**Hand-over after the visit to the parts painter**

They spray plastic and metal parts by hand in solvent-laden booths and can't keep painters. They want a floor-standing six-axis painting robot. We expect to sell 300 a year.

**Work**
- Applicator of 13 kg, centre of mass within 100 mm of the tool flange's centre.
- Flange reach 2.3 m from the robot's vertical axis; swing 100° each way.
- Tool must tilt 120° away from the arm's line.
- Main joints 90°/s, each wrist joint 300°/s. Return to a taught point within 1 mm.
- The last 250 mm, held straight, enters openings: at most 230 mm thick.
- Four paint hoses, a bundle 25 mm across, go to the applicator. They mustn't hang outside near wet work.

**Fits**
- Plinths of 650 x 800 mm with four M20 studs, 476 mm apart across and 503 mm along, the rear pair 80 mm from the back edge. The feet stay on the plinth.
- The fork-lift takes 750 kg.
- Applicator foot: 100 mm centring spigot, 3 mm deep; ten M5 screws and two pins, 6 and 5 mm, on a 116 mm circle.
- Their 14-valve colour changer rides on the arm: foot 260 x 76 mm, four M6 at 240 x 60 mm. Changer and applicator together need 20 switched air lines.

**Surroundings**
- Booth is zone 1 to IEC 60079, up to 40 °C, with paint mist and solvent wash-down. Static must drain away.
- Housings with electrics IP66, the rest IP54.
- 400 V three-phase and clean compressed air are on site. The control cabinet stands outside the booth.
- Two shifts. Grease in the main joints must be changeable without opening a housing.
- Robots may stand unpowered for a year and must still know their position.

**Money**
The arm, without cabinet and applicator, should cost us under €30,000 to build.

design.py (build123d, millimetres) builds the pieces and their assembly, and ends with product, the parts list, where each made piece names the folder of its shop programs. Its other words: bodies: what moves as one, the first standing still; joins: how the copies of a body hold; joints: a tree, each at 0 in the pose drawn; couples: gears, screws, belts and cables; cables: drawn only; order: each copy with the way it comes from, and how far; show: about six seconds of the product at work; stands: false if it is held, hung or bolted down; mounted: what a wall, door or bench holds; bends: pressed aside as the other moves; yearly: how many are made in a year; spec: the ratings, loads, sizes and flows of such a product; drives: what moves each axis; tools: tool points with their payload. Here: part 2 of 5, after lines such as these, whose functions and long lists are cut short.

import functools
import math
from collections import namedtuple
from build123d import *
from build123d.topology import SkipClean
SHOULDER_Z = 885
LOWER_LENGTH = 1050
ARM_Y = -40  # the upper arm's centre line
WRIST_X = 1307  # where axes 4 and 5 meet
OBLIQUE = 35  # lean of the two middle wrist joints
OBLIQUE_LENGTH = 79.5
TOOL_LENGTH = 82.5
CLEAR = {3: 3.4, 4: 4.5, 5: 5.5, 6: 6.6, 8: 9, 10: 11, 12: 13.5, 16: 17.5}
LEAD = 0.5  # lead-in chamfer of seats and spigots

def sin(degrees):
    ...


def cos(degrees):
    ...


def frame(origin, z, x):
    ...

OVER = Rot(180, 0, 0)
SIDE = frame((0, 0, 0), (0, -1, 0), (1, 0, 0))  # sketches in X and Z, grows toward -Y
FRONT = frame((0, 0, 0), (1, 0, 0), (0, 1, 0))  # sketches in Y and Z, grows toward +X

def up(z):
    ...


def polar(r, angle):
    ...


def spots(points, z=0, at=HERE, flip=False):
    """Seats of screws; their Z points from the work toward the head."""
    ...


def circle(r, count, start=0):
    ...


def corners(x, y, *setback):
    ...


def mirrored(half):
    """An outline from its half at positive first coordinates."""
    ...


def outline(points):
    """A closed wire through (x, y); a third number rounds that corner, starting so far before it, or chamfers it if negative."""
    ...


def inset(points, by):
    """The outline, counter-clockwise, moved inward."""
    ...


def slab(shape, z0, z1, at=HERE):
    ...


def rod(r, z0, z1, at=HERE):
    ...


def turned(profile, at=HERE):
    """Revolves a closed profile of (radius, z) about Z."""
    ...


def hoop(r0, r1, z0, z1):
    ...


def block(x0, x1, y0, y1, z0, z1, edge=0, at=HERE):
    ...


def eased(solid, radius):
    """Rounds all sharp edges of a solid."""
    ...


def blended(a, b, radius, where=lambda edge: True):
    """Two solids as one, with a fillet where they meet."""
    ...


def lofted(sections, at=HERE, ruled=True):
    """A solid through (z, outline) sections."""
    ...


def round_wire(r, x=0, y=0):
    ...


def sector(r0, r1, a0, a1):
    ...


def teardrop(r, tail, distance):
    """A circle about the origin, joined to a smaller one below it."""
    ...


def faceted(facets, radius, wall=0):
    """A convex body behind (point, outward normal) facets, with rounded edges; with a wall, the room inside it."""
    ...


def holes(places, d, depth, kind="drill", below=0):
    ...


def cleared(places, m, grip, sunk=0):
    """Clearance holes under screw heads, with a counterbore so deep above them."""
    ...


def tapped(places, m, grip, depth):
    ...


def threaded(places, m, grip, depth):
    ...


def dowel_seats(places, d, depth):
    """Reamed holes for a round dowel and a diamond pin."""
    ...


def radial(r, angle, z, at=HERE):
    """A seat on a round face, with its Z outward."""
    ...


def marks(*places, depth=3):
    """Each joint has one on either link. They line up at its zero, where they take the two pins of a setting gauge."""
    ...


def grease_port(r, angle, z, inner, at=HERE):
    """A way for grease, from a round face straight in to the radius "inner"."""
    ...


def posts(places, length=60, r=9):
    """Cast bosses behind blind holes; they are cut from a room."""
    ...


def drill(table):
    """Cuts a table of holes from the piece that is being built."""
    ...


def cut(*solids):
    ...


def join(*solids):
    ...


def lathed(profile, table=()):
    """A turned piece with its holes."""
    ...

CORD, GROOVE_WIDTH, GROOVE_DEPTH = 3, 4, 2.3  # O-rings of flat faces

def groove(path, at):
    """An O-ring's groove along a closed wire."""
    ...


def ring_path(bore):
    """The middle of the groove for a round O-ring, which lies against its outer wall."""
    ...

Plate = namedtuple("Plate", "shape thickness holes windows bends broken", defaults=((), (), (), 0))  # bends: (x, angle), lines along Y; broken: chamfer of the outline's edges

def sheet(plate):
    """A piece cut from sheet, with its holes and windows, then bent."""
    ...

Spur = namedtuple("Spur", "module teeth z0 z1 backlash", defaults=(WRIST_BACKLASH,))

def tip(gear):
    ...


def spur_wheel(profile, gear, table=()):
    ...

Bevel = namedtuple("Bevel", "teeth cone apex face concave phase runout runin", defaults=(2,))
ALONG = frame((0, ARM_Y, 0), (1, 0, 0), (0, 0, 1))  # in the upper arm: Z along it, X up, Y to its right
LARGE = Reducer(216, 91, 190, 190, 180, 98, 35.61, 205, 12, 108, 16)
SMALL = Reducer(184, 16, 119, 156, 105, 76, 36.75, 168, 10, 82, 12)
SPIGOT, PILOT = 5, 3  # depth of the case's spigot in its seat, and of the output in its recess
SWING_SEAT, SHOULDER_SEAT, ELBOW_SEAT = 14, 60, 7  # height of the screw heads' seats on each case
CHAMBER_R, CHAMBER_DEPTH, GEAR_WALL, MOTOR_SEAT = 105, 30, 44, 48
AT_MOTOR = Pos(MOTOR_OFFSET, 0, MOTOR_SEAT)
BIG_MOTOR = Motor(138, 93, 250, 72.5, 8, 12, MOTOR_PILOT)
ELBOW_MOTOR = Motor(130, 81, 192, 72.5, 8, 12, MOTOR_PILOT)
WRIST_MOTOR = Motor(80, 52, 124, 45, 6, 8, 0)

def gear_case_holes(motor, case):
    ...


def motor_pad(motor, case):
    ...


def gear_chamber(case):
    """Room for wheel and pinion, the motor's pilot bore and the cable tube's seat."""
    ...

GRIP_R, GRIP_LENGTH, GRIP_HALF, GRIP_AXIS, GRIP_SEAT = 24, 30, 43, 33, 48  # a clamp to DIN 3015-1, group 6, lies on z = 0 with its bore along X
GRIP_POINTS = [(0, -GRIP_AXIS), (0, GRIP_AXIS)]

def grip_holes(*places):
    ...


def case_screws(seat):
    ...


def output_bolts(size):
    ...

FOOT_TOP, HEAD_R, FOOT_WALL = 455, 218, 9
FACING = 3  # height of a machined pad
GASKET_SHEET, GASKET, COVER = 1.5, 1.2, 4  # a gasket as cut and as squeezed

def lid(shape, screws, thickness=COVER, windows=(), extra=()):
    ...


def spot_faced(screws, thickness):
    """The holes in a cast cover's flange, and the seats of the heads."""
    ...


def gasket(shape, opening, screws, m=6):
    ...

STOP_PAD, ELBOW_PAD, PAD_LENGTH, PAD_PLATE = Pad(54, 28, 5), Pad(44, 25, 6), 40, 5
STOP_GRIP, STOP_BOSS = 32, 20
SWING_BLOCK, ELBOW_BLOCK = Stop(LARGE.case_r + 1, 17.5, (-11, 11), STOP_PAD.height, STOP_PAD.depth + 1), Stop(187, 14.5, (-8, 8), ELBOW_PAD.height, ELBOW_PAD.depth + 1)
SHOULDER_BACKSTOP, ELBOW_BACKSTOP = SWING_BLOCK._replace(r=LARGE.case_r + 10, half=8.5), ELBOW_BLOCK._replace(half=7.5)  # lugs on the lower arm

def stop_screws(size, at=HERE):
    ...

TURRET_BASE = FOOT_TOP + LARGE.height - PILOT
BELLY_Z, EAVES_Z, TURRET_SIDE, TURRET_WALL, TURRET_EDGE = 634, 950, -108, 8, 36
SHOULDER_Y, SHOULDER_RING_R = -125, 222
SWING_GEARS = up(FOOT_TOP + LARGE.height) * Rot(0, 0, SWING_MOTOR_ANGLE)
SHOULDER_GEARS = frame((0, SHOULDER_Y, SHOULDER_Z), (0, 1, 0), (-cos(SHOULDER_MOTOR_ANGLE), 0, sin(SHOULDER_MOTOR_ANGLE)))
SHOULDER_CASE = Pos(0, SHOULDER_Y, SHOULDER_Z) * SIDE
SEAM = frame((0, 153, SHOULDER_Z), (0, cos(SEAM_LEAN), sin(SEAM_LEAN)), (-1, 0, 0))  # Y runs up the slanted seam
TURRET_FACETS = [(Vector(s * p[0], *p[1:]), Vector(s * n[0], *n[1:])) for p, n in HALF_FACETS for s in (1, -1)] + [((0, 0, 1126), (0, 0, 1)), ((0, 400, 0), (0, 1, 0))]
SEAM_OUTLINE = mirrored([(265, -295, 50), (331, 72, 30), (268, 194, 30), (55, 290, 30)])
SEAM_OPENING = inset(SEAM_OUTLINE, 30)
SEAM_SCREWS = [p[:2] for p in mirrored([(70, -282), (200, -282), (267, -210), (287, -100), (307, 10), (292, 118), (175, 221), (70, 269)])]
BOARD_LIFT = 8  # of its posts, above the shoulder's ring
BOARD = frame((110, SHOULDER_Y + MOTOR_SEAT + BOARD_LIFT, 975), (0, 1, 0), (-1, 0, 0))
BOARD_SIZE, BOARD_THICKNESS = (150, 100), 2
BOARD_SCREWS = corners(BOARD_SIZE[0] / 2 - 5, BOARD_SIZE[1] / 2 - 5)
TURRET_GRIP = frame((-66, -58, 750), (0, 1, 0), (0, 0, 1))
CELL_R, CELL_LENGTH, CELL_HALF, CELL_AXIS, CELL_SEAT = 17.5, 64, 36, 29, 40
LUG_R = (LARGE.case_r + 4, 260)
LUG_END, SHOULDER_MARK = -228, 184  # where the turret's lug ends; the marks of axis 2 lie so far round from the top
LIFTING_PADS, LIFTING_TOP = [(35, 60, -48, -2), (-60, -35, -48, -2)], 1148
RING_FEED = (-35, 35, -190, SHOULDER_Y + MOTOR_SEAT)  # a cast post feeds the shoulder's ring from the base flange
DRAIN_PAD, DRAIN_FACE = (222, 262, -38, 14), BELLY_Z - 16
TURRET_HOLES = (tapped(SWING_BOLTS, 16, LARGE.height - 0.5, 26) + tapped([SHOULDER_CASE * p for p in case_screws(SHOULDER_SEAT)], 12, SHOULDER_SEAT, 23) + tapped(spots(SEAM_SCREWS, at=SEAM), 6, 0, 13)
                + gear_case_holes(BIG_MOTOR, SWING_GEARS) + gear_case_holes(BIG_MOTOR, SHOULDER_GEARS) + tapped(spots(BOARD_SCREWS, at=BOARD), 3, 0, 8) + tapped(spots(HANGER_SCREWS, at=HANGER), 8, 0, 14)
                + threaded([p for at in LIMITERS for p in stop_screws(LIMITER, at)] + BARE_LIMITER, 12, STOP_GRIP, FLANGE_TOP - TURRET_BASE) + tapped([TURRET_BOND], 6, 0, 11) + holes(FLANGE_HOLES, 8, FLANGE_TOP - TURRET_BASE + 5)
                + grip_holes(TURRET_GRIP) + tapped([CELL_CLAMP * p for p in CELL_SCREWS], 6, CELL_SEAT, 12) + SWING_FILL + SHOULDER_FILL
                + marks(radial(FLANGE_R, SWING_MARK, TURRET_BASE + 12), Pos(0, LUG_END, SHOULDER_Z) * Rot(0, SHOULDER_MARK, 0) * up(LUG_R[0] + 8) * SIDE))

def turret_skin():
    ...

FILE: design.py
@functools.cache
def turret_room():
    """Purged room for motors 1 and 2 and the board."""
    floor = FOOT_TOP + LARGE.height + GEAR_WALL
    with BuildPart() as room:
        add(faceted(TURRET_FACETS, TURRET_EDGE, TURRET_WALL))
        cut(rod(700, -18, 500, SEAM))
        add(rod(178, floor - 8, 649).cut(block(-200, 200, -200, -154, 613, 700)))
        add(rod(BIG_MOTOR.corner + 7, GEAR_WALL - MOTOR_SEAT, 60, SWING_GEARS * AT_MOTOR))
        add(rod(186, -50, -SPIGOT - 12, SHOULDER_CASE))
        cut(turned(hoop(186, SHOULDER_RING_R + 4, -48, 0), SHOULDER_CASE), *[rod(CHAMBER_R + 12, 0, GEAR_WALL, gears) for gears in (SWING_GEARS, SHOULDER_GEARS)])
        cut(motor_pad(BIG_MOTOR, SWING_GEARS), motor_pad(BIG_MOTOR, SHOULDER_GEARS), *[rod(4.5, -40 - BOARD_LIFT, 0, p) for p in spots(BOARD_SCREWS, at=BOARD)])
        cut(*posts(spots(GRIP_POINTS, at=TURRET_GRIP)))
        cut(block(-10, 10, -GRIP_AXIS - 45, GRIP_AXIS, -60, -32, at=TURRET_GRIP))  # a rib feeds the clamp's posts from the shoulder's ring
        cut(block(*RING_FEED, TURRET_BASE, SHOULDER_Z - LARGE.bolt_r, 6))
        cored = lambda pad, z0, z1: block(*[v + way * TURRET_WALL for v, way in zip(pad, (1, -1, 1, -1))], z0, z1, 4)
        join(*[cored(pad, 1105, LIFTING_TOP - 12) for pad in LIFTING_PADS], cored(DRAIN_PAD, DRAIN_FACE + TURRET_WALL, BELLY_Z + 20))
    return room.part


def make_turret():
    with BuildPart() as turret:
        add(turret_skin())
        cut(turret_room(), slab(SEAM_OPENING, -25, 1, SEAM), rod(LARGE.output_r, -10, 0, SWING_GEARS), rod(LARGE.spigot_r, -SPIGOT, 1, SHOULDER_CASE))
        cut(*gear_chamber(SWING_GEARS), *gear_chamber(SHOULDER_GEARS))
        drill(TURRET_HOLES)
    return turret.part


# The faceted cover stands on the seam: a flange, sloping sides, a brow, a crown and a chin.
DOME_FLANGE, DOME_HEIGHT, DOME_WALL, DOME_EDGE, DOME_SLOPE = 8, 132, 6, 12, 14
DOME_BASE = inset(SEAM_OUTLINE, 24)
DOME_BULGE = Pos(112, 50, 0)  # over the end of motor 2
DOME_HOLES, DOME_SEATS = spot_faced(SEAM_SCREWS, DOME_FLANGE)
SEAM_GASKET = gasket(SEAM_OUTLINE, inset(SEAM_OUTLINE, 26), SEAM_SCREWS)


def dome_body(wall):
    facets = [((0, 0, DOME_HEIGHT), (0, 0, 1)), ((0, 0, -40), (0, 0, -1)), ((0, -125, DOME_HEIGHT), (0, -sin(38), cos(38))), ((0, 10, DOME_HEIGHT), (0, sin(17), cos(17))), ((0, 150, 90), (0, sin(33), cos(33)))]
    facets += [((s * 190, 0, DOME_HEIGHT), (s * 0.2, 0, 1)) for s in (1, -1)]
    for a, b in zip(DOME_BASE, [*DOME_BASE[1:], DOME_BASE[0]]):
        outward = Vector(b[1] - a[1], a[0] - b[0]).normalized()
        facets.append(((*a[:2], DOME_FLANGE), outward * cos(DOME_SLOPE) + Vector(0, 0, sin(DOME_SLOPE))))
    with BuildPart() as dome:
        add(faceted(facets, DOME_EDGE, wall))
        add(turned([(0, 60), (62 - wall, 60), (44 - wall, DOME_HEIGHT - 1 - wall, 8), (0, DOME_HEIGHT - 1 - wall)], DOME_BULGE))
        cut(rod(700, -99, -FACING - 1 if wall else 1))
    return dome.part


def turret_cover_skin():
    with BuildPart() as cover:
        join(lofted([(0, SEAM_OUTLINE), (DOME_FLANGE, inset(SEAM_OUTLINE, 0.5))]), dome_body(0))
    return cover.part


def make_turret_cover():
    with BuildPart() as cover:
        add(turret_cover_skin())
        cut(dome_body(DOME_WALL))
        drill(DOME_HOLES + DOME_SEATS)
    return cover.part


def make_turret_gasket():
    return sheet(SEAM_GASKET)


def make_measuring_board():
    """Reads the six resolvers and keeps their turn counts on the battery."""
    return sheet(Plate(corners(BOARD_SIZE[0] / 2, BOARD_SIZE[1] / 2), BOARD_THICKNESS, holes(spots(BOARD_SCREWS, BOARD_THICKNESS), 3.2, BOARD_THICKNESS)))


def make_battery():
    return lathed([(0, -CELL_LENGTH / 2), (CELL_R, -CELL_LENGTH / 2, 1), (CELL_R, CELL_LENGTH / 2, 1), (0, CELL_LENGTH / 2)])


# ---------------------------------------------------------------- Lower arm
ARM_INNER = SHOULDER_Y - LARGE.height + PILOT
HUB_R, HUB_OUTER, HUB_WALL, ARM_HALF, ARM_WALL, ARM_FLARE = 188, -368, 25, 130, 8, 6
NECK_Z, NECK_ANGLE, ARM_EDGE, ARM_CHAMFER = 260, 28, 16, 3
ELBOW_Y, ELBOW_R, ELBOW_WIDTH, DRUM_Z, DRUM_R, DRUM_OUTER = -181, 184, 62, 895, 140, -430
ELBOW_BLENDS = (20, 10, 12)  # where drum, shaft and disc flow into the elbow
HUB = Pos(0, ARM_INNER, 0) * SIDE
HUB_FACE = Pos(0, HUB_OUTER, 0) * SIDE
DRUM_FACE = Pos(0, DRUM_OUTER, DRUM_Z) * SIDE
ELBOW_GEARS = frame((0, ELBOW_Y, LOWER_LENGTH), (0, -1, 0), (0, 0, -1))
ELBOW_CASE = ELBOW_GEARS * OVER
VALVE_FACE = Pos(22, HUB_OUTER - 26, 400) * Rot(ARM_FLARE, 0, 0) * SIDE
LONG_FACE = frame((0, ARM_INNER + FACING, 630), (0, 1, 0), (-1, 0, 0))
BRACKET_FACE = frame((-50, ARM_INNER, 385), (0, 1, 0), (-1, 0, 0))
BACK_FACE = frame((-ARM_HALF - FACING, -296, 712), (-1, 0, 0), (0, -1, 0))
HUB_COVER_R, HUB_COVER_T, HUB_OPENING, HUB_BORE, HUB_O_RING = 165, 5, 129, 90, 266
HUB_SCREWS = circle(143, 6)
DRUM_TAIL, DRUM_OPENING, DRUM_O_RING = (42, 175), 111, 230
DRUM_SCREWS = [*circle(125, 9, 90), (0, -195)]
DRUM_PLUGS = spots(circle(97, 2, 5), COVER)  # ports for testing the purge
VALVE_OUTLINE, VALVE_OPENING = corners(72, 205, 10), corners(50, 180, 20)
VALVE_SCREWS = [(x, y) for x in (-62, 62) for y in (-194, -110, -10)] + [(0, -194), (-62, 194), (62, 194)]
LONG_HALF = 195
LONG_OUTLINE, LONG_OPENING = corners(116, LONG_HALF, 45), corners(86, 165, 70)
LONG_RIM = 24  # depth of the rim round the long opening: it runs from wall to wall, and carries the shaft's shear and twist past it
LONG_SCREWS = [(x, y) for x in (-105, 105) for y in (-95, 0, 95)] + [(x, y) for x in (-60, 60) for y in (-184, 184)]
BRACKET_SCREWS = [(0, 0), (32, 0)]
BACK_SCREWS = [(-45, 0), (45, 0)]
BRACKET_SEATS = spots(BRACKET_SCREWS, at=BRACKET_FACE) + spots(BACK_SCREWS, at=BACK_FACE)
# The heads of the screws that carry a link bear on a steel ring, and this on a milled boss
HUB_SEAT, HUB_RING_R, HUB_RING_T = HUB * up(HUB_WALL + FACING), (70, 126), 8
HUB_BOLTS = spots(output_bolts(LARGE), HUB_RING_T, HUB_SEAT)
HUB_BOND = Pos(0, 79, HUB_RING_T)
SPARE_HOLES = [frame((x, y, z), (1, 0, 0), (0, 1, 0)) for x, y, z in ((ARM_HALF + 14, -262, 875), (ARM_HALF + 14, -262, 828), (ARM_HALF, -314, 621), (ARM_HALF, -314, 576))]
SPARE_HOLES += spots([(66, 378), (66, 407)], at=Pos(0, HUB_OUTER, NECK_Z) * Rot(ARM_FLARE, 0, 0) * SIDE)
NECK_BOSS = HUB_FACE * Pos(-102, 192, 4)
SPARE_HOLES += [NECK_BOSS]
FRONT_LUG, LUG_HEIGHT = (53, 70), STOP_PAD.height  # the stop of axis 2 forward: its angles, and how far it and the backstop stand out
ARM_GRIPS = [frame((22, -258, 330), (0, -1, 0), (0, 0, 1)), frame((0, -358, 650), (0, 1, 0), (0, 0, 1))]  # behind the valve plate and the long cover
ELBOW_SIDE = Pos(0, ELBOW_Y, LOWER_LENGTH) * SIDE
LUG_OVERHANG = 20  # the elbow's two lugs reach over the reducer's flange, level with the block on the arm housing
SHOULDER_LUG, ELBOW_LUG = HUB * Rot(0, 0, 178.5) * OVER, ELBOW_SIDE * Rot(0, 0, 137) * up(-LUG_OVERHANG)  # they stop axis 2 backward and axis 3 upward
ELBOW_DOWNSTOP = ELBOW_SIDE * Rot(0, 0, -84.5) * up(-LUG_OVERHANG)
BUTTRESS = [polar(HUB_R - 4, 194), (*polar(LUG_R[1], 187), 6), (*polar(LUG_R[1] + 2, 162), 45), (4 - ARM_HALF, 235), (4 - ARM_HALF, 140), polar(HUB_R - 4, 150)]  # carries the backstop into the hub's wall and the shaft's back
ELBOW_FILL = grease_port(ELBOW_R, 150, 22, CHAMBER_R - 2, ELBOW_SIDE)
MARK_BOSS = Pos(0, ARM_INNER - 26, 0) * Rot(0, SHOULDER_MARK, 0) * up(HUB_R + 6)
OPEN_HOLES = [h for p in (*SPARE_HOLES, HUB * Pos(*polar(240, 62), -LUG_HEIGHT) * OVER) for h in tapped([p], 6, 0, 12) + holes([p], 6 + 2 * LEAD, 0, "sink")]  # for accessories
LOWER_HOLES = (cleared([p * up(-HUB_RING_T) for p in HUB_BOLTS], LARGE.output_bolt, HUB_WALL + FACING) + tapped([ELBOW_CASE * p for p in case_screws(ELBOW_SEAT)], 10, ELBOW_SEAT, 21) + gear_case_holes(ELBOW_MOTOR, ELBOW_GEARS)
               + threaded(spots(HUB_SCREWS, at=HUB_FACE), 6, 0, 12) + tapped(spots(DRUM_SCREWS, at=DRUM_FACE), 6, 0, 10) + tapped(spots(VALVE_SCREWS, at=VALVE_FACE), 6, 0, 13)
               + tapped(spots(LONG_SCREWS, at=LONG_FACE), 6, 0, 11) + tapped(BRACKET_SEATS, 8, 0, 14)
               + grip_holes(*ARM_GRIPS) + ELBOW_FILL + marks(MARK_BOSS, radial(ELBOW_R, 90, 10, ELBOW_SIDE)))


def arm_hub(wall):
    """The round hub, which flows into the shaft's front and back; with a wall, the room inside it."""
    r, half = HUB_R - wall, ARM_HALF - wall
    touch = Vector(*polar(r, NECK_ANGLE))
    knee = Vector(half, touch.Y + (touch.X - half) * cos(NECK_ANGLE) / sin(NECK_ANGLE))
    blend, top = knee + Vector(0, (knee - touch).length), Vector(half, NECK_Z)
    side = [Edge.make_tangent_arc(touch, knee - touch, blend), Edge.make_line(blend, top)]
    edges = [Edge.make_three_point_arc((-touch.X, touch.Y), (0, -r), touch), *side, Edge.make_line(top, (-half, NECK_Z)), *[e.mirror(Plane.YZ) for e in side]]
    hub = slab(Wire(edges), HUB_WALL if wall else 0, ARM_INNER - HUB_OUTER - wall * 1.5, HUB)
    rim = lambda end: hub.faces().sort_by(Axis.Y)[end].edges().sort_by(Axis.Z)[:-1]
    hub = hub.chamfer(ARM_EDGE - wall, None, rim(0)) if wall else hub.fillet(ARM_EDGE, rim(0))
    return hub.chamfer(ARM_CHAMFER, None, rim(-1))


def arm_shaft(wall):
    def section(z):
        outer = HUB_OUTER - (min(z, 700) - NECK_Z) * sin(ARM_FLARE) / cos(ARM_FLARE) + wall * 1.5
        return mirrored([(ARM_HALF - wall, outer, wall - ARM_EDGE if wall else ARM_EDGE), (ARM_HALF - wall, ARM_INNER - wall, -ARM_CHAMFER)])
    return lofted([(z, section(z)) for z in (NECK_Z, 700, DRUM_Z - wall)])


def elbow_cone(wall):
    """Closes the elbow above the motor, with room for the cables' loop."""
    root = ELBOW_WIDTH - ELBOW_Y
    rings = [(root - 18, 160, LOWER_LENGTH), (root + 52, 152, LOWER_LENGTH - 4), (-DRUM_OUTER - 6 - 2 * wall, 118, DRUM_Z + 12 + 2 * wall)]
    return lofted([(depth, round_wire(r - wall * 1.3, 0, z)) for depth, r, z in rings], SIDE)


@functools.cache
def lower_arm_skin():
    with BuildPart() as arm:
        drum = slab(teardrop(DRUM_R, DRUM_TAIL[0] + 6, DRUM_TAIL[1]), DRUM_OUTER - ARM_INNER + 6, 0, DRUM_FACE)
        drum = drum.chamfer(2.5, None, drum.faces().sort_by(Axis.Y)[0].edges())
        disc = turned([(0, 0), (ELBOW_R, 0, -1), (ELBOW_R, ELBOW_WIDTH, -3), (0, ELBOW_WIDTH)], ELBOW_GEARS)
        upper = elbow_cone(0)
        for neighbour, radius in zip((drum, arm_shaft(0), disc), ELBOW_BLENDS):
            upper = blended(upper, neighbour, radius, lambda edge: edge.center().Y < ARM_INNER - 10)
        join(arm_hub(0), upper)
        join(slab(VALVE_OUTLINE, -20, 0, VALVE_FACE), slab(LONG_OUTLINE, -8, 0, LONG_FACE), slab(corners(64, 22, 8), -8, 0, BACK_FACE))
        add(block(ARM_HALF - 20, ARM_HALF + 14, -302, ARM_INNER + 2, 808, 905, 5))  # pad for an elbow limiter
        add(eased(slab(sector(*LUG_R, *FRONT_LUG), -LUG_HEIGHT, 32, HUB), 4))  # stop of axis 2
        add(slab(sector(LUG_R[0] - 18, LUG_R[1] + 14, 64, 116), -5, 2, HUB))  # raised land over the hub
        half = SHOULDER_BACKSTOP.half
        add(slab(BUTTRESS, 0, 34, HUB))
        add(lofted([(z, sector(*LUG_R, -half, end)) for z, end in ((-4, 18), (LUG_HEIGHT, half))], SHOULDER_LUG))
        for place in (ELBOW_LUG, ELBOW_DOWNSTOP):  # stops of axis 3
            r, half, depth = ELBOW_BACKSTOP.r, ELBOW_BACKSTOP.half, ELBOW_BACKSTOP.depth
            add(slab(sector(r, r + depth, -half, half), 0, LUG_OVERHANG + ELBOW_WIDTH - 10, place))
            add(slab(sector(ELBOW_R - 8, r + 1, -half, half), LUG_OVERHANG + 2, LUG_OVERHANG + ELBOW_WIDTH - 10, place))
        add(turned([(0, -6), (13, -6), (11, 0, 1.5), (0, 0)], NECK_BOSS))
        add(rod(16, -12, 0, MARK_BOSS))
        add(turned([(0, -2), (21, -2), (17, 5, 2), (0, 5)], BRACKET_FACE * Pos(-85, 20)))  # boss for a hose clip
    return arm.part


@functools.cache
def lower_arm_room():
    """Purged room for the harness and motor 3."""
    with BuildPart() as room:
        add(arm_hub(ARM_WALL))
        join(arm_shaft(ARM_WALL), rod(DRUM_R - ARM_WALL, DRUM_OUTER - ARM_INNER + 14, -15, DRUM_FACE), elbow_cone(ARM_WALL))
        join(rod(ELBOW_MOTOR.corner + 6, -4, 30, ELBOW_GEARS * AT_MOTOR), slab(inset(VALVE_OUTLINE, 3), -30, -18, VALVE_FACE))
        cut(motor_pad(ELBOW_MOTOR, ELBOW_GEARS), rod(HUB_RING_R[1] + 1, -10, 0, HUB_SEAT), *[rod(9, -21, 0, p) for p in BRACKET_SEATS])
        cut(lofted([(-LONG_RIM, corners(ARM_HALF, LONG_HALF)), (0, corners(ARM_HALF, LONG_HALF + LONG_RIM))], LONG_FACE))
        cut(*posts(SPARE_HOLES, 21), *posts([p for at in ARM_GRIPS for p in spots(GRIP_POINTS, at=at)]))
    return room.part


def make_lower_arm():
    with BuildPart() as arm:
        add(lower_arm_skin())
        cut(lower_arm_room(), rod(HUB_OPENING, -20, 1, HUB_FACE), rod(DRUM_OPENING, -30, 1, DRUM_FACE), slab(VALVE_OPENING, -30, 1, VALVE_FACE), slab(LONG_OPENING, -LONG_RIM - 1, 1, LONG_FACE))
        cut(rod(LARGE.output_r, -1, PILOT, HUB), rod(HUB_BORE, -30, 1, HUB_SEAT), rod(SMALL.spigot_r, -SPIGOT, 1, ELBOW_CASE), *gear_chamber(ELBOW_GEARS))
        cut(groove(ring_path(HUB_O_RING), HUB_FACE), groove(ring_path(DRUM_O_RING), DRUM_FACE))
        drill(LOWER_HOLES + OPEN_HOLES)
    return arm.part


def bolt_ring(size, radii, thickness, bond):
    return Plate(round_wire(radii[1]), thickness, cleared(spots(output_bolts(size), thickness), size.output_bolt, thickness) + threaded([bond], 6, 0, thickness), [round_wire(radii[0])])


HUB_RING = bolt_ring(LARGE, HUB_RING_R, HUB_RING_T, HUB_BOND)
HUB_COVER = lid(round_wire(HUB_COVER_R), HUB_SCREWS, HUB_COVER_T)
DRUM_COVER = lid(teardrop(DRUM_R - 5, *DRUM_TAIL), DRUM_SCREWS, extra=threaded(DRUM_PLUGS, 10, 0, COVER))
LONG_GASKET = gasket(LONG_OUTLINE, inset(LONG_OPENING, -2), LONG_SCREWS)
LONG_FLANGE, LONG_CROWN = 6, 17
LONG_HOLES, LONG_SEATS = spot_faced(LONG_SCREWS, LONG_FLANGE)


def make_hub_cover():
    return sheet(HUB_COVER)


def make_hub_bolt_ring():
    return sheet(HUB_RING)


def make_elbow_cover():
    return sheet(DRUM_COVER)


def make_long_gasket():
    return sheet(LONG_GASKET)


def long_cover_crown(wall):
    base = (-FACING - 1, corners(95, 174, 38)) if wall else (1, corners(102, 181, 40))
    return lofted([base, (LONG_CROWN - wall, corners(55 - wall / 2, 120 - wall / 2, 35))])


def long_cover_skin():
    with BuildPart() as cover:
        join(lofted([(0, LONG_OUTLINE), (LONG_FLANGE, inset(LONG_OUTLINE, 0.5))]), long_cover_crown(0))
    return cover.part


def make_long_cover():
    with BuildPart() as cover:
        add(long_cover_skin())
        cut(long_cover_crown(DOME_WALL))
        drill(LONG_HOLES + LONG_SEATS)
    return cover.part


# The valve plate carries a box of air valves, an air regulator and six rows of push-in fittings, plugged until an applicator is fitted.
# The fittings are the ports of the pilot valves, which lie behind the plate in the purged room: 22 outlets, the supply and the exhaust.
VALVE_PLATE_T = 8
BOX_SEAT = Pos(0, 108, VALVE_PLATE_T)
BOX = BOX_SEAT * up(GASKET)
BOX_OUTLINE, BOX_FLANGE, BOX_HEIGHT, BOX_WALL = corners(52, 72, 16), corners(68, 78, 8), 52, 5
BOX_ROOM, BOX_FOOT = corners(52 - BOX_WALL, 72 - BOX_WALL, 11), 7
BOX_SEAM = (BOX_HEIGHT - 6, BOX_HEIGHT - 5, 0.8)  # from, to and depth of the lid's seam; box and lid are milled in one
BOX_POINTS = corners(60, 66)
BOX_SCREWS = spots(BOX_POINTS, BOX_FOOT)
AIR_BLOCK = (BOX_WALL - 52, 20, -56, 48, 14, 44)  # three air valves, sealed against the ports in the box's back wall
AIR_BLOCK_SCREWS = [frame((-52, y, 22), (-1, 0, 0), (0, 1, 0)) for y in (-25, 15)]
BUS_SOCKET = (6, 0, 10)  # an M12 socket for supply and bus: radius, and its length from the mouth inward
AIR_BLOCK_SOCKETS = spots([(0, -14), (0, 14)], AIR_BLOCK[4] - BUS_SOCKET[2])
FITTINGS = spots([(x, y) for y in (-8, -29, -50, -78, -99, -120) for x in (-36, -12, 12, 36)], VALVE_PLATE_T)
BOX_PORTS = [frame((-52, y, 34), (-1, 0, 0), (0, 1, 0)) for y in (-45, -5, 35)] + [frame((-12, -72, 34), (0, -1, 0), (0, 0, -1))]
REGULATOR = frame((10, 72, 30), (0, 1, 0), (1, 0, 0))
REGULATOR_OUTLET = frame((-56, -42, 14), (-2, -1, -1), (0, 1, -1))
ISLAND = (-47, 47, -140, 14, -36, 0)  # its face has a seal round each port
ISLAND_SCREWS = spots([(x, y) for x in (-24, 24) for y in (8, -64, -134)], VALVE_PLATE_T)
ISLAND_SOCKET = Pos(0, -4, ISLAND[4] - BUS_SOCKET[2])
ISLAND_HOLES = tapped(ISLAND_SCREWS, 5, VALVE_PLATE_T, 10)
BLANK = Pos(0, -164, VALVE_PLATE_T)  # a blanking plate shuts the place for further fittings
BLANK_OUTLINE, BLANK_WINDOW, BLANK_POINTS, BLANK_T = corners(56, 23, 4), corners(36, 12, 6), corners(48, 16), 3
VALVE_PLATE = lid(VALVE_OUTLINE, VALVE_SCREWS, VALVE_PLATE_T, [outline(corners(35, 50, 12)).moved(Pos(0, BOX.position.Y)), outline(BLANK_WINDOW).moved(Pos(0, BLANK.position.Y))],
                  threaded(spots(BOX_POINTS, at=BOX_SEAT) + spots(BLANK_POINTS, at=BLANK), 5, 0, VALVE_PLATE_T) + threaded(FITTINGS, 10, 0, VALVE_PLATE_T) + cleared(ISLAND_SCREWS, 5, VALVE_PLATE_T))
BLANK_PLATE = Plate(BLANK_OUTLINE, BLANK_T, cleared(spots(BLANK_POINTS, BLANK_T), 5, BLANK_T))
BLANK_GASKET = gasket(BLANK_OUTLINE, BLANK_WINDOW, BLANK_POINTS, 5)
VALVE_GASKET = gasket(VALVE_OUTLINE, inset(VALVE_OPENING, -2), VALVE_SCREWS)
BOX_GASKET = gasket(BOX_FLANGE, BOX_ROOM, BOX_POINTS, 5)
BOX_HOLES = cleared(BOX_SCREWS, 5, BOX_FOOT) + threaded([*BOX_PORTS, REGULATOR], 10, 0, BOX_WALL) + holes(AIR_BLOCK_SCREWS, CLEAR[4], BOX_WALL) + holes(AIR_BLOCK_SCREWS, 9, 0, "sink")
AIR_BLOCK_HOLES = tapped(AIR_BLOCK_SCREWS, 4, BOX_WALL, 8)


def make_valve_plate():
    return sheet(VALVE_PLATE)


def make_valve_gasket():
    return sheet(VALVE_GASKET)


def make_valve_box():
    with BuildPart() as box:
        join(slab(BOX_FLANGE, 0, BOX_FOOT), slab(BOX_OUTLINE, 0, BOX_HEIGHT))
        cut(slab(BOX_ROOM, -1, BOX_HEIGHT - BOX_WALL), slab(BOX_FLANGE, *BOX_SEAM[:2]).cut(slab(outline(BOX_OUTLINE).offset_2d(-BOX_SEAM[2]), 0, BOX_HEIGHT)))
        drill(BOX_HOLES)
    return box.part


def make_box_gasket():
    return sheet(BOX_GASKET)


def make_air_block():
    with BuildPart() as valves:
        join(block(*AIR_BLOCK, 2), *[rod(*BUS_SOCKET, p) for p in AIR_BLOCK_SOCKETS])
        drill(AIR_BLOCK_HOLES)
    return valves.part


def make_solenoid_block():
    with BuildPart() as island:
        join(block(*ISLAND), rod(*BUS_SOCKET, ISLAND_SOCKET))
        drill(ISLAND_HOLES + holes(FITTINGS, 6, 6, below=VALVE_PLATE_T))
    return island.part


def make_blanking_plate():
    return sheet(BLANK_PLATE)


def make_blanking_gasket():
    return sheet(BLANK_GASKET)


def make_push_in_fitting():
    return lathed([(3, -7), (5, -7), (5, 0), (8, 0), (8, 6), (6.5, 6), (6.5, 20), (8, 20), (8, 23), (3, 23)])


def make_blanking_plug():
    return lathed([(0, 10), (3, 10), (3, 23), (6.5, 23), (6.5, 29), (3.5, 32), (3, 38), (0, 38)])

def make_hose_elbow():
    with BuildPart() as elbow:
        join(turned([(0, -5), (5, -5), (5, 0), (11, 0), (11, 8), (9, 8), (9, 26, 4), (0, 26)]))
        add(turned([(0, 0), (7, 0), (7, 18), (10, 18), (10, 32), (6, 35), (5, 44), (0, 44)], frame((0, 0, 17), (-0.5, -0.8, 0.2), (0.8, -0.5, 0))))
    return elbow.part


def make_hose_coupler():
    with BuildPart() as coupler:
        join(turned([(0, -5), (5, -5), (5, 0), (11, 0), (11, 8), (9, 8), (9, 50, 4), (0, 50)]))
        add(turned([(0, 0), (7, 0), (7, 22), (11, 22), (11, 52), (8, 54), (8, 68), (5, 70), (4, 84), (0, 84)], frame((0, 0, 41), (-1, -0.6, 0.15), (0.6, -1, 0))))
    return coupler.part


def make_air_regulator():
    with BuildPart() as regulator:
        join(rod(5, -5, 0), rod(10, 0, 16), block(-24, 24, -24, 16, 16, 56, 3))
        join(rod(12, 0, 32, frame((0, -4, 36), (1, 0, 0), (0, 1, 0))), rod(7, -70, 0, REGULATOR_OUTLET), rod(6, 50, 70, Pos(0, -4)))
    return regulator.part


def make_regulator_knob():
    return lathed([(0, 70), (6, 70), (6, 56), (18, 56), (16, 86, 3), (0, 86)])


# ---------------------------------------------------------------- Upper arm
HOUSING_FRONT, BULKHEAD_T, FOREARM_FLANGE, NOSE, NOSE_BACK, UPPER_WALL = 256, 12, 18, 1215, 1137, 7
FOREARM_BACK = HOUSING_FRONT + BULKHEAD_T
HOUSING_LEFT, HOUSING_RIGHT = 74, -159
CUP = frame((0, ELBOW_Y + SMALL.height, 0), (0, 1, 0), (1, 0, 0))  # the face that bears on the output of reducer 3
CUP_FLOOR, CUP_R, CUP_BORE, DISC_R = 15, SMALL.body_r + 2, 62, 176
HATCH = frame((0, HOUSING_LEFT, 0), (0, 1, 0), (-1, 0, 0))
HATCH_OUTLINE, HATCH_OPENING = corners(212, 118, 20), corners(188, 95, 35)
HATCH_SCREWS = [(x, y) for x in (-180, -70, 70, 180) for y in (-107, 107)] + [(-200, 0), (200, 0)]
FEED_RIBS, FEED_RIB_WIDTH = {-70: 106, 70: 115}, 24  # they feed the hatch's rim and its screw bosses from the elbow disc: place, and height of the inner face
ELBOW_STOP = Pos(0, HOUSING_RIGHT, 0) * SIDE * Rot(0, 0, 21.5)
CUP_SEAT, CUP_RING_R, CUP_RING_T = CUP * up(CUP_FLOOR + FACING), (44, 93), 6
CUP_BOLTS = spots(output_bolts(SMALL), CUP_RING_T, CUP_SEAT)
CUP_BOND = Pos(0, -54, CUP_RING_T) * Rot(0, 0, 180)
HOUSING_GRIP = frame((-142, -84, 0), (0, 1, 0), (0, 0, 1))
FLANGE_POINTS = corners(141, 82)
# The forearm's four screws are tightened to 35 kN, and bear on hardened washers, at 130 MPa. These lie on spot faces at the floor of cast reliefs, cut from behind through the screws' holes.
FLANGE_GRIP, FLANGE_WASHER, FLANGE_HOLE, SPOT_FACE, RELIEF_R, RELIEF_LENGTH = 16.5, 2.5, 15, 25, 15, 240
FLANGE_SEATS = spots(FLANGE_POINTS, FOREARM_BACK + FLANGE_GRIP, ALONG)
FLANGE_DOWELS, FLANGE_DOWEL_DEPTH = [(145, 30), (-145, -30)], 11
HOUSING_ROWS = [(-250, 108, 100, 76, 70), (-236, 122, 110, 84, 78), (-60, 130, 112, 92, 74), (150, 144, 112, 96, 78), (222, 155, 112, 96, 90)]  # place, half height, half width, flat top to the right and to the left
FOREARM_ROWS = [(280, 154, 117, 80, 76), (384, 142, 115, 74, 60), (488, 122, 111, 68, 48), (592, 108, 107, 65, 42), (696, 101, 105, 64, 38), (800, 98, 104, 64, 28), (903, 97, 104, 63, 20), (1007, 96, 104, 63, 18), (1111, 96, 106, 63, 22), (1215, 97, 112, 64, 39)]
BAY = frame((540, ARM_Y + 119, 0), (0, 1, 0), (-1, 0, 0))
BAY_OUTLINE, BAY_OPENING = corners(235, 68, 12), corners(210, 44, 20)
BAY_SCREWS = [(x, y) for x in (-215, -70, 70, 215) for y in (-56, 56)] + [(-223, 0), (223, 0)]
# The paint hoses enter by a scoop in the left side. A cast duct, walled off from the shafts, leads them into the wrist's liner: place, centre and radius
HOSE_DUCT = [(860, -14, -122, 17), (990, -14, -92, 19), (1070, -8, -46, 22), (1115, -2, -12, 26), (1141, 0, 0, 31)]
LINER_WAY, LIP_LENGTH = 35, 14
STUD = frame((530, ARM_Y - 116, -18), (0, -1, 0), (1, 0, 0))


def barrel(height, width, right, left, wall=0):
    """Section of the upper arm: flat top and bottom, crowned sides."""
    height, width, points = height - wall, width - wall, []
    for side, flat in ((1, right - wall * 0.6), (-1, left - wall * 0.6)):
        peak = width + (width - flat) * 0.62
        points += [(side * height, side * flat, 14), (0, side * peak, math.hypot(height, peak - flat) * 0.76), (-side * height, side * flat, 14)]
    return points


def cored_barrel(size, wall):
    """Section of the core inside it."""
    edges = outline(barrel(*size, wall)).order_edges()
    crowns = edges.filter_by(GeomType.CIRCLE).sort_by(SortBy.LENGTH)[-2:]
    corner_points = [(e @ (k / count)) for e in edges for count in [5 if e in crowns else 1] for k in range(count) if e.length > 0.01]
    return sorted(((p.X, p.Y) for p in corner_points), key=lambda p: math.atan2(p[1], p[0]))


FLANGE_OUTLINE = barrel(160, 123, 100, 100)
NOSE_LIP = barrel(99, 117, 74, 64)
THROAT = corners(124, 100, 30)
THROAT_SEAL = outline(THROAT).offset_2d(5)  # the middle of the groove for the bulkhead's O-ring

# Three motors on the bulkhead drive three shafts, whose pinions mesh with the wrist's nested rings
RINGS = {4: Spur(1.5, 104, -112, -100), 5: Spur(1.5, 84, -126, -114), 6: Spur(1.5, 68, -140, -128)}
RING_PINION = Spur(1.5, 18, 0, 13)
SHAFT_ANGLE = {4: 35, 5: 145, 6: -35}
GEARHEAD_R, GEARHEAD_LENGTH, GEARHEAD_SHAFT, GEARHEAD_RATIO = 31, 72, 8, 8
SHAFT_BEARING = (22, 30, 13)  # sealed needle bearing; two carry each pinion, and the coupling's clamp holds the shaft endwise
SHAFT_R, SHAFT_WALL, SHAFT_BORE = 10, 5, 6  # tube 20 x 5, reamed to 12 H7 for the pinion
JOURNAL_R, SHAFT_SEAT_R = SHAFT_BEARING[0] / 2 - 0.005, SHAFT_BEARING[1] / 2 - 0.015  # h5, and N7 for a seat in aluminium
STUB_R = SHAFT_BORE + 0.017
COUPLING_START, COUPLING_STEP, COUPLING_LENGTH, COUPLING_R = 334, 366, 65, 21
PINION_GAP, SHAFT_SHORT = 0.5, 2  # the tube ends short of the coupling's step, so that the pinion is set clear of its bearing before the coupling is clamped
SHAFT_START = COUPLING_STEP + SHAFT_SHORT
SHAFT_END, STUB = -2.5 - 2 * SHAFT_BEARING[2], 28  # where the tube ends, and the length of the pinion's stub in it
CROSS_PIN = frame((0, 0, SHAFT_END - STUB / 2), (1, 0, 0), (0, 1, 0))
PINION_SHAFT_PROFILE = [(0, RING_PINION.z1), (0, SHAFT_END - STUB), (STUB_R - LEAD, SHAFT_END - STUB), (STUB_R, SHAFT_END - STUB + LEAD), (STUB_R, SHAFT_END), (SHAFT_R, SHAFT_END), (JOURNAL_R, SHAFT_END + 2),
                        (JOURNAL_R, 0), (tip(RING_PINION), 0), (tip(RING_PINION), RING_PINION.z1 - LEAD), (tip(RING_PINION) - LEAD, RING_PINION.z1)]
PINION_SHAFT_HOLES = holes([CROSS_PIN * up(SHAFT_BORE)], 4, 2 * SHAFT_BORE, "ream")


def shaft_spot(axis):
    return polar(RING_PINION.module * (RINGS[axis].teeth + RING_PINION.teeth) / 2, SHAFT_ANGLE[axis])


def pinion_x(axis):
    return WRIST_X + RINGS[axis].z0 - 0.5


def wrist_motor_place(axis):
    return Pos(*shaft_spot(axis), HOUSING_FRONT) * OVER * Rot(0, 0, -90)


MOUNT_X = NOSE - WRIST_X
MOUNT_T = 9
MOUNT_SCREWS = spots([(68, 78), (-83, 65), (-86, -57), (84, -56)], MOUNT_X + MOUNT_T)  # outside the wedges' rims, where a straight driver reaches them
MOUNT_DOWELS, MOUNT_DOWEL_DEPTH = [polar(97, a) for a in (90, 270)], 11.5
# The wrist's gears run in grease. Their room is shut by the mount, on flange sealant, by the needle bearings' seals and by a seal on the liner
NOSE_SEAL = hoop(30.8, 45.1, -155, -145)
NOSE_BORES = [(80.5, pinion_x(4) - 1.5), (66.5, pinion_x(5) - 1.5), (54.5, pinion_x(6) - 2.5), (45, WRIST_X + NOSE_SEAL[0][1])]
NIPPLE = ALONG * Pos(0, -30) * radial(NOSE_LIP[0][0], 0, NOSE - LIP_LENGTH / 2)
HOUSING_HOLES = (cleared([p * up(-CUP_RING_T) for p in CUP_BOLTS], SMALL.output_bolt, CUP_FLOOR + FACING) + tapped(FLANGE_SEATS, 12, FLANGE_GRIP + BULKHEAD_T, 23) + grip_holes(HOUSING_GRIP) + tapped(spots(HATCH_SCREWS, at=HATCH), 6, 0, 13)
                 + threaded(stop_screws(ELBOW_BLOCK, ELBOW_STOP), 12, STOP_GRIP, STOP_BOSS) + dowel_seats(spots(FLANGE_DOWELS, HOUSING_FRONT, ALONG), 8, 12) + marks(radial(DISC_R, 90, -6, Pos(0, HOUSING_RIGHT, 0) * SIDE)))
FOREARM_HOLES = (holes(FLANGE_SEATS, FLANGE_HOLE, FLANGE_GRIP) + holes(FLANGE_SEATS, SPOT_FACE, FOREARM_FLANGE - FLANGE_GRIP, "seat") + tapped([ALONG * up(WRIST_X) * p for p in MOUNT_SCREWS], 5, MOUNT_T, 9) + tapped(spots(BAY_SCREWS, at=BAY), 6, 0, 13)
                 + holes(spots(FLANGE_DOWELS, FOREARM_BACK, ALONG, True), 8, 10, "ream") + dowel_seats(spots(MOUNT_DOWELS, NOSE, ALONG), 6, 12) + tapped([STUD], 8, 0, 13) + tapped([NIPPLE], 6, 0, 8))
GREASE_WAY = holes([NIPPLE], 4, 27)
BULKHEAD = Plate(FLANGE_OUTLINE, BULKHEAD_T, cleared(spots(FLANGE_POINTS, BULKHEAD_T), 12, BULKHEAD_T) + holes(spots(FLANGE_DOWELS, BULKHEAD_T), 8, BULKHEAD_T, "ream")
                 + [h for a in RINGS for h in holes(spots([shaft_spot(a)], BULKHEAD_T), 2 * GEARHEAD_R + 0.4, BULKHEAD_T) + threaded(spots(circle(WRIST_MOTOR.bolt_r, 4, 45), BULKHEAD_T, Pos(*shaft_spot(a))), 6, 0, BULKHEAD_T)])


@functools.cache
def housing_skin():
    with BuildPart() as housing:
        add(lofted([(x, barrel(*size)) for x, *size in HOUSING_ROWS], ALONG))
        add(slab(FLANGE_OUTLINE, HOUSING_ROWS[-1][0] - 2, HOUSING_FRONT, ALONG))
        add(turned([(0, 0), (DISC_R, 0, -1), (DISC_R, -14, -3), (130, -36), (0, -36)], Pos(0, HOUSING_RIGHT, 0) * SIDE))
        join(slab(sector(160, ELBOW_BLOCK.r + ELBOW_BLOCK.depth, -ELBOW_BLOCK.half, ELBOW_BLOCK.half), -22, 0, ELBOW_STOP), slab(HATCH_OUTLINE, -44, 0, HATCH))
    return housing.part


@functools.cache
def housing_room():
    """Purged room for the wrist motors."""
    with BuildPart() as room:
        add(lofted([(max(x, -230) + (x < -240) * -12, cored_barrel(size, UPPER_WALL - 1)) for x, *size in HOUSING_ROWS], ALONG))
        add(slab(inset(HATCH_OUTLINE, UPPER_WALL + 1), -50, -12, HATCH))
        cut(rod(CUP_R + UPPER_WALL, -60, CUP_FLOOR, CUP), rod(CUP_RING_R[1] + 1, -10, 0, CUP_SEAT), *[rod(6.5, -17.5, 0, p) for p in spots(HATCH_SCREWS, at=HATCH)], *[rod(13, -STOP_BOSS, 0, p * up(-STOP_GRIP)) for p in stop_screws(ELBOW_BLOCK, ELBOW_STOP)])
        cut(*posts(spots(GRIP_POINTS, at=HOUSING_GRIP), 75))
        for x, inner in FEED_RIBS.items():
            rib = [(HOUSING_RIGHT, inner), (10, inner), (34, HATCH_OPENING[0][1] + 2), (HOUSING_LEFT, HATCH_OPENING[0][1] + 2), (HOUSING_LEFT, DISC_R), (HOUSING_RIGHT, DISC_R)]
            cut(*[slab([(y, side * z) for y, z in rib], x - FEED_RIB_WIDTH / 2, x + FEED_RIB_WIDTH / 2, FRONT) for side in (1, -1)])
    return room.part


def make_arm_housing():
    with BuildPart() as housing:
        add(housing_skin())
        cut(housing_room(), slab(THROAT, HOUSING_ROWS[-1][0] - 5, HOUSING_FRONT + 1, ALONG), slab(HATCH_OPENING, -46, 1, HATCH))
        cut(rod(CUP_R, -70, -PILOT, CUP), rod(SMALL.output_r, -10, 0, CUP), rod(CUP_BORE, -20, 1, CUP_SEAT), groove(THROAT_SEAL, ALONG * up(HOUSING_FRONT)))
        drill(HOUSING_HOLES)
    return housing.part


@functools.cache
def forearm_skin():
    with BuildPart() as forearm:
        body = blended(lofted([(x, barrel(*size)) for x, *size in FOREARM_ROWS], ALONG, ruled=False), slab(FLANGE_OUTLINE, FOREARM_BACK, FOREARM_BACK + FOREARM_FLANGE, ALONG), 4)
        join(blended(body, turned([(0, -14), (20, -14), (15, 0, 2), (0, 0)], STUD), 6), slab(BAY_OUTLINE, -58, 0, BAY), slab(NOSE_LIP, NOSE - LIP_LENGTH, NOSE, ALONG))
        cut(*[rod(RELIEF_R, FOREARM_FLANGE - FLANGE_GRIP, RELIEF_LENGTH, p) for p in FLANGE_SEATS])
    return forearm.part


def hose_duct(wall=0):
    return lofted([(along, round_wire(r + wall, x, y)) for along, x, y, r in HOSE_DUCT], ALONG, ruled=False)


def liner_way():
    return rod(LINER_WAY, HOSE_DUCT[-1][0] - 1, NOSE, ALONG)


@functools.cache
def forearm_room():
    """Room for the three shafts."""
    rows = [(FOREARM_BACK - 10, 133, 110, 62, 62), *FOREARM_ROWS[1:-1], (NOSE, *FOREARM_ROWS[-2][1:])]
    with BuildPart() as room:
        add(lofted([(x, cored_barrel(size, UPPER_WALL - 2)) for x, *size in rows], ALONG))
        add(rod(SHAFT_R + 3.5, FOREARM_ROWS[3][0], NOSE, ALONG * Pos(*shaft_spot(4))))  # shaft 4 runs in the corner
        cut(rod(200, NOSE_BACK, NOSE + 9, ALONG), rod(9, -20, 0, STUD), hose_duct(UPPER_WALL))
        cut(*[rod(RELIEF_R + UPPER_WALL, -FLANGE_GRIP - 20, RELIEF_LENGTH, p) for p in FLANGE_SEATS], *posts(spots(BAY_SCREWS[-2:], at=BAY), 20))
    return room.part


def pinion_seat(axis):
    """Steps of a pinion shaft's bore, as (radius, floor)."""
    return [(16, pinion_x(axis) - PINION_GAP), (SHAFT_SEAT_R, pinion_x(axis) - PINION_GAP - 2 * SHAFT_BEARING[2]), (12.5, NOSE_BACK - 1)]


SEAT_MOUTHS = [(NOSE_BORES[-1][0], ALONG * up(NOSE_BORES[-2][1])), *[(SHAFT_SEAT_R, ALONG * Pos(*shaft_spot(a), pinion_seat(a)[0][1])) for a in RINGS]]
CUP_RING = bolt_ring(SMALL, CUP_RING_R, CUP_RING_T, CUP_BOND)


def make_forearm():
    with BuildPart() as forearm:
        add(forearm_skin())
        cut(forearm_room(), slab(BAY_OPENING, -50, 1, BAY), hose_duct(), liner_way())
        cut(*[rod(r, floor, NOSE + 1, ALONG) for r, floor in NOSE_BORES], *[rod(r, floor, NOSE + 1, ALONG * Pos(*shaft_spot(a))) for a in RINGS for r, floor in pinion_seat(a)])
        cut(*[turned([(0, 0), (0, -LEAD), (r, -LEAD), (r + LEAD, 0)], at) for r, at in SEAT_MOUTHS])
        drill(FOREARM_HOLES + GREASE_WAY)
    return forearm.part


def make_bulkhead():
    return sheet(BULKHEAD)


def make_bulkhead_seal():
    """A round O-ring, as it lies in its groove."""
    with BuildPart() as ring:
        add(Solid.sweep(Face(Wire.make_circle(CORD / 2, Plane(THROAT_SEAL @ 0, z_dir=THROAT_SEAL % 0))), THROAT_SEAL))
    return ring.part


def make_elbow_bolt_ring():
    return sheet(CUP_RING)


def make_grease_nipple():
    with BuildPart() as nipple:
        join(turned([(0, -5.5), (3, -5.5), (3, 3), (2.2, 4.5), (2.2, 6), (3.25, 7.5), (2, 10), (0, 10)]), slab(circle(4, 6), 0, 3))
    return nipple.part


def make_needle_bearing():
    bore, outside, width = SHAFT_BEARING[0] / 2 + 0.02, SHAFT_BEARING[1] / 2, SHAFT_BEARING[2]
    return lathed([(bore, 0), (outside - 0.3, 0), (outside, 0.3), (outside, width - 0.3), (outside - 0.3, width), (bore, width)])


def make_gearhead():
    return lathed([(GEARHEAD_R - 5, 0), (GEARHEAD_R, 0), (GEARHEAD_R, 2 - GEARHEAD_LENGTH), (GEARHEAD_R - 2, -GEARHEAD_LENGTH), (12.05, -GEARHEAD_LENGTH), (12.05, -40), (GEARHEAD_R - 5, -40)])


def make_gearhead_output():
    end = HOUSING_FRONT - COUPLING_STEP + 4
    return lathed([(0, -19), (0, end), (GEARHEAD_SHAFT, end), (GEARHEAD_SHAFT, HOUSING_FRONT - COUPLING_START), (12, HOUSING_FRONT - COUPLING_START), (12, -39.9), (GEARHEAD_R - 6, -39.9), (GEARHEAD_R - 6, -19)])


def make_coupling():
    step = COUPLING_STEP - COUPLING_START
    with BuildPart() as coupling:
        add(turned([(GEARHEAD_SHAFT, 0), (COUPLING_R, 0), (COUPLING_R, COUPLING_LENGTH), (SHAFT_R + LEAD, COUPLING_LENGTH), (SHAFT_R, COUPLING_LENGTH - LEAD), (SHAFT_R, step), (GEARHEAD_SHAFT, step)]))
        cut(block(0, COUPLING_R + 1, -0.75, 0.75, -1, COUPLING_LENGTH + 1))
    return coupling.part


def make_pinion_shaft():
    return spur_wheel(PINION_SHAFT_PROFILE, RING_PINION, PINION_SHAFT_HOLES)


SHAFT_LEAD = 1  # finds the coupling
SHAFT_HOLES = holes([up(SHAFT_END)], 2 * SHAFT_BORE, STUB + 4, "ream") + holes([CROSS_PIN * up(SHAFT_R)], 4, 2 * SHAFT_R, "ream")


def drive_shaft(axis):
    bore, start = SHAFT_R - SHAFT_WALL, SHAFT_START - pinion_x(axis)
    return lathed([(bore, start), (SHAFT_R - SHAFT_LEAD, start), (SHAFT_R, start + SHAFT_LEAD), (SHAFT_R, SHAFT_END), (bore, SHAFT_END)], SHAFT_HOLES)


def make_shaft_4():
    return drive_shaft(4)


def make_shaft_5():
    return drive_shaft(5)


def make_shaft_6():
    return drive_shaft(6)


# The hatch carries two conduit clamps and a coupling for the pilot air tubes; the bay plate carries the colour changer and its paint regulator.
CLAMP_R, CONDUIT_R, CLAMP_HALF, CLAMP_PITCH, CLAMP_LENGTH, CLAMP_SEAT = 52, 40, 57, 48, 44, 57
HATCH_T = 8
HATCH_CLAMPS = [Pos(10, y, HATCH_T) for y in (-58, 58)]
TUBES = Pos(-140, -35, HATCH_T)
TUBES_SCREWS = spots(corners(44, 42), 8)
CHANGER = Pos(30, 0, HATCH_T)
CHANGER_SCREWS = spots(corners(120, 30), 8)
GUIDE = Pos(-152, 0, HATCH_T)
GUIDE_SCREWS = [(0, -30), (0, 30)]


def clamp_screws(place):
    """A clamp lies on z = 0 with its bore along X."""
    return spots([(0, -CLAMP_PITCH), (0, CLAMP_PITCH)], CLAMP_SEAT, place)


def clamp_holes(place, thickness):
    return threaded(clamp_screws(place), 8, CLAMP_SEAT, thickness)


HATCH_COVER = lid(HATCH_OUTLINE, HATCH_SCREWS, HATCH_T, extra=[h for p in HATCH_CLAMPS for h in clamp_holes(p, HATCH_T)] + threaded([TUBES * p for p in TUBES_SCREWS], 6, 8, HATCH_T))
HATCH_GASKET = gasket(HATCH_OUTLINE, inset(HATCH_OPENING, -2), HATCH_SCREWS)
BAY_PLATE = lid(BAY_OUTLINE, BAY_SCREWS, HATCH_T, extra=threaded([CHANGER * p for p in CHANGER_SCREWS], 6, 8, HATCH_T) + threaded(spots(GUIDE_SCREWS, at=GUIDE), 6, 0, HATCH_T))
BAY_GASKET = gasket(BAY_OUTLINE, inset(BAY_OPENING, -2), BAY_SCREWS)
HOSE_GUIDE = Plate([(-12, -58, 5), (78, -58, 14), (78, 58, 14), (-12, 58, 5)], 3, cleared(spots(GUIDE_SCREWS, 3), 6, 3) + holes(spots([(54, y) for y in (-36, 0, 36)], 3), 22, 3), (), [(20, 90)])
COLOUR_VALVES = [frame((x, side * 20, 34), (0, side * cos(40), sin(40)), (1, 0, 0)) for x in range(-30, 111, 22) for side in (1, -1)]


def make_hatch_cover():
    return sheet(HATCH_COVER)


def make_hatch_gasket():
    return sheet(HATCH_GASKET)


def make_bay_plate():
    return sheet(BAY_PLATE)


def make_bay_gasket():
    return sheet(BAY_GASKET)


def make_hose_guide():
    return sheet(HOSE_GUIDE)


def make_colour_changer():
    with BuildPart() as stack:
        join(slab(corners(130, 38, 6), 0, 8), slab(mirrored([(24, 8), (24, 29), (12, 44)]), -105, 126, FRONT), rod(33, 8, 56, Pos(-80, 0)))
        add([rod(9, -4, 8, p) for p in COLOUR_VALVES])
        drill(cleared(CHANGER_SCREWS, 6, 8))
    return stack.part


def make_colour_valve():
    return lathed([(0, 8), (7, 8), (7, 16), (4, 16), (4, 24), (0, 24)])


def make_paint_regulator():
    return lathed([(0, 56), (36, 56), (36, 72, 3), (10, 75), (0, 75)])


def make_tube_coupling():
    with BuildPart() as coupling:
        join(slab(corners(52, 50, 5), 0, 8), block(-34, 34, -47, 47, 6, 62, 1.5))
        drill(cleared(TUBES_SCREWS, 6, 8) + holes(spots([(y, z) for y in range(-35, 36, 14) for z in range(17, 54, 12)], 34, FRONT), 6, 68))
    return coupling.part


# ---------------------------------------------------------------- Hollow wrist: Z along the arm from the point where axes 4 and 5 meet, X toward the middle wedge's narrow side
MIDDLE = OBLIQUE_LENGTH * cos(OBLIQUE)
SLANT = Rot(0, -OBLIQUE, 0)  # the first oblique joint
FAR = up(2 * MIDDLE) * OVER  # the outer half repeats the inner one, turned over
WRIST_BORE = 33.5
# Thin-section four-point ball bearings: bore and outside radius; all are 8 wide
BEARINGS = {"80": (40, 48), "90": (45, 53), "110": (55, 63), "150": (75, 83), "160": (80, 88)}
WIDTH, SHOULDER = 8, 2.5
WIDTH_UNDER = 0.02  # their rings are ground to width within this, so that a retainer nips every ring that it lies on
SHIM = 0.3  # a bevel ring has one on each side of its bearing; layers go from one to the other until the mesh is right, the sync bevels' first
NIP = 0.05  # each retainer bears on its bearing's ring, and stops so far short of the face that it is screwed to; flange sealant fills that gap
BACK, FACE = -7, 1  # the bearings' faces in an oblique joint
RIM_R, RIM_FACE, RIM_BORE = 99, -1, BEARINGS["160"][1] - SHOULDER
SEAT_FIT, BORE_FIT = 0.005, 0.01  # on the radius: a bearing's journal is k5, and its bore in aluminium M7; each is turned in one chucking with its shoulder and face
BORES = {name: outside - BORE_FIT for name, (_, outside) in BEARINGS.items()}
JOURNALS = {name: bore + SEAT_FIT for name, (bore, _) in BEARINGS.items()}
SYNC_LAND, SYNC_SEAL_R, SYNC_SEAL_Z = 95, 98.5, (0, 5)  # an oblique joint's seal sits in the middle shell, and runs on the hardened and ground outside of the sync bevel
OBLIQUE_SEAL = hoop(SYNC_LAND - 0.4, SYNC_SEAL_R + 0.1, *SYNC_SEAL_Z)


def pair(small, large):
    return math.degrees(math.atan2(sin(OBLIQUE), large / small - cos(OBLIQUE)))


BEND_PINION = Bevel(47, pair(47, 67), 0, 8, False, 0.5, 8)
BEND_WHEEL = Bevel(67, pair(47, 67) + OBLIQUE, 0, 8, True, 0, 3)
ROLL_PINION = Bevel(36, pair(36, 52), 0, 8, False, 0, 8)
ROLL_WHEEL = Bevel(52, pair(36, 52) + OBLIQUE, 0, 8, True, 0.5, 3, 4.5)
IDLER = Bevel(58, 90 - OBLIQUE, OBLIQUE_LENGTH, 7, False, 0.25, 2)
SYNC = Bevel(74, 90 - OBLIQUE, OBLIQUE_LENGTH, 8, False, 0.25, 6)

RIM_SCREWS = spots([polar(92, side * a) for a in (15, 45, 75, 105) for side in (1, -1)], -6, flip=True)
SPIGOT_SCREWS = spots(circle(71.5, 12, 15), -12, flip=True)
IDLER_SEAT, IDLER_SUNK = -7.5, 2  # the heads are sunk in the roll wheel's hub, which thickens by as much toward its toothed ring
IDLER_SCREWS = spots(circle(50.7, 8), IDLER_SEAT, flip=True)
RING_4_POINTS = circle(69, 8)
RING_4_SCREWS = spots(RING_4_POINTS, RINGS[4].z0 + 4.5, flip=True)
RING_5_SCREWS = spots(circle(51.5, 12), RINGS[5].z0 + 3.2, flip=True)
RING_6_SCREWS = spots(circle(36.75, 12), RINGS[6].z0, flip=True)
NOSE_FACE, TOOL_BEARING, NOSE_END = -65, -66, -72
NOSE_SCREWS = spots([polar(59, side * a) for a in (25, 75, 125) for side in (1, -1)], NOSE_FACE - 2.8, flip=True)
SEAL_HEEL, SEAL_LIP = NOSE_END + 0.8, 0.8  # the flange's seal is a U, shut in between the nose ring's lip and the bearing's outer ring
FLANGE_SEAL = [(47.46, SEAL_HEEL), (51.04, SEAL_HEEL), (51.04, TOOL_BEARING), (51.04 - SEAL_LIP, TOOL_BEARING), (51.04 - SEAL_LIP, SEAL_HEEL + 1.2), (47.46 + SEAL_LIP, SEAL_HEEL + 1.2),
               (47.46 + SEAL_LIP, TOOL_BEARING - 0.6), (47.46, TOOL_BEARING - 0.6)]
# The applicator is centred in a recess 100 H7 x 3, and clocked by two unequal pin holes, 6 H7 and 5 H7, in the ring of its ten screws.
RECESS_R, RECESS = 50, 3 - TOOL_LENGTH
TOOL_SCREWS = spots(circle(41, 16), RECESS + 4, flip=True)
TOOL_HOLES = spots([polar(58, a) for a in range(0, 360, 30) if a % 180 != 90], -TOOL_LENGTH, flip=True)
TOOL_PINS = {d: Pos(*polar(58, a), -TOOL_LENGTH) * OVER for d, a in ((6, 90), (5, 270))}
SHELL = Pos(-6, 0)  # axis of the middle shell
# Two dowels locate the halves of the middle wedge. Each pair of screws draws a strap outward, on to the 45 degree flanks of a lug in either half,
# and so wedges the halves together with about 1.6 kN
SHELL_R, SHELL_WALL, STRAP_SEAT, STRAP_T = 84, 4, 75.5, 12
STRAPS = [SHELL * Rot(0, 0, side * a) * frame((STRAP_SEAT, 0, MIDDLE), (1, 0, 0), (0, 0, 1)) for a in (77, 122) for side in (1, -1)]
STRAP_PITCH, LUG_HALF, LUG_FLANK, STRAP_GAP, STRAP_DEPTH = 6, 9, 3, 0.6, 7
STRAP_SCREWS = [p * Pos(-STRAP_PITCH, 0, SHELL_R - STRAP_SEAT) for p in STRAPS]
SHELL_DOWELS = spots([polar(80, a) for a in (56, -56)], MIDDLE, SHELL)
NOSE_R, NOSE_SLOPE = 64, 10
WEDGE_R = 81
INNER_PLUG, MIDDLE_PLUG = radial(WEDGE_R, 0, -66), radial(SHELL_R, 97, MIDDLE - 8, SHELL)  # for grease
OUTER_PLUG = Pos(NOSE_R, 0, NOSE_FACE) * Rot(0, NOSE_SLOPE, 0) * radial(0, 0, 20)
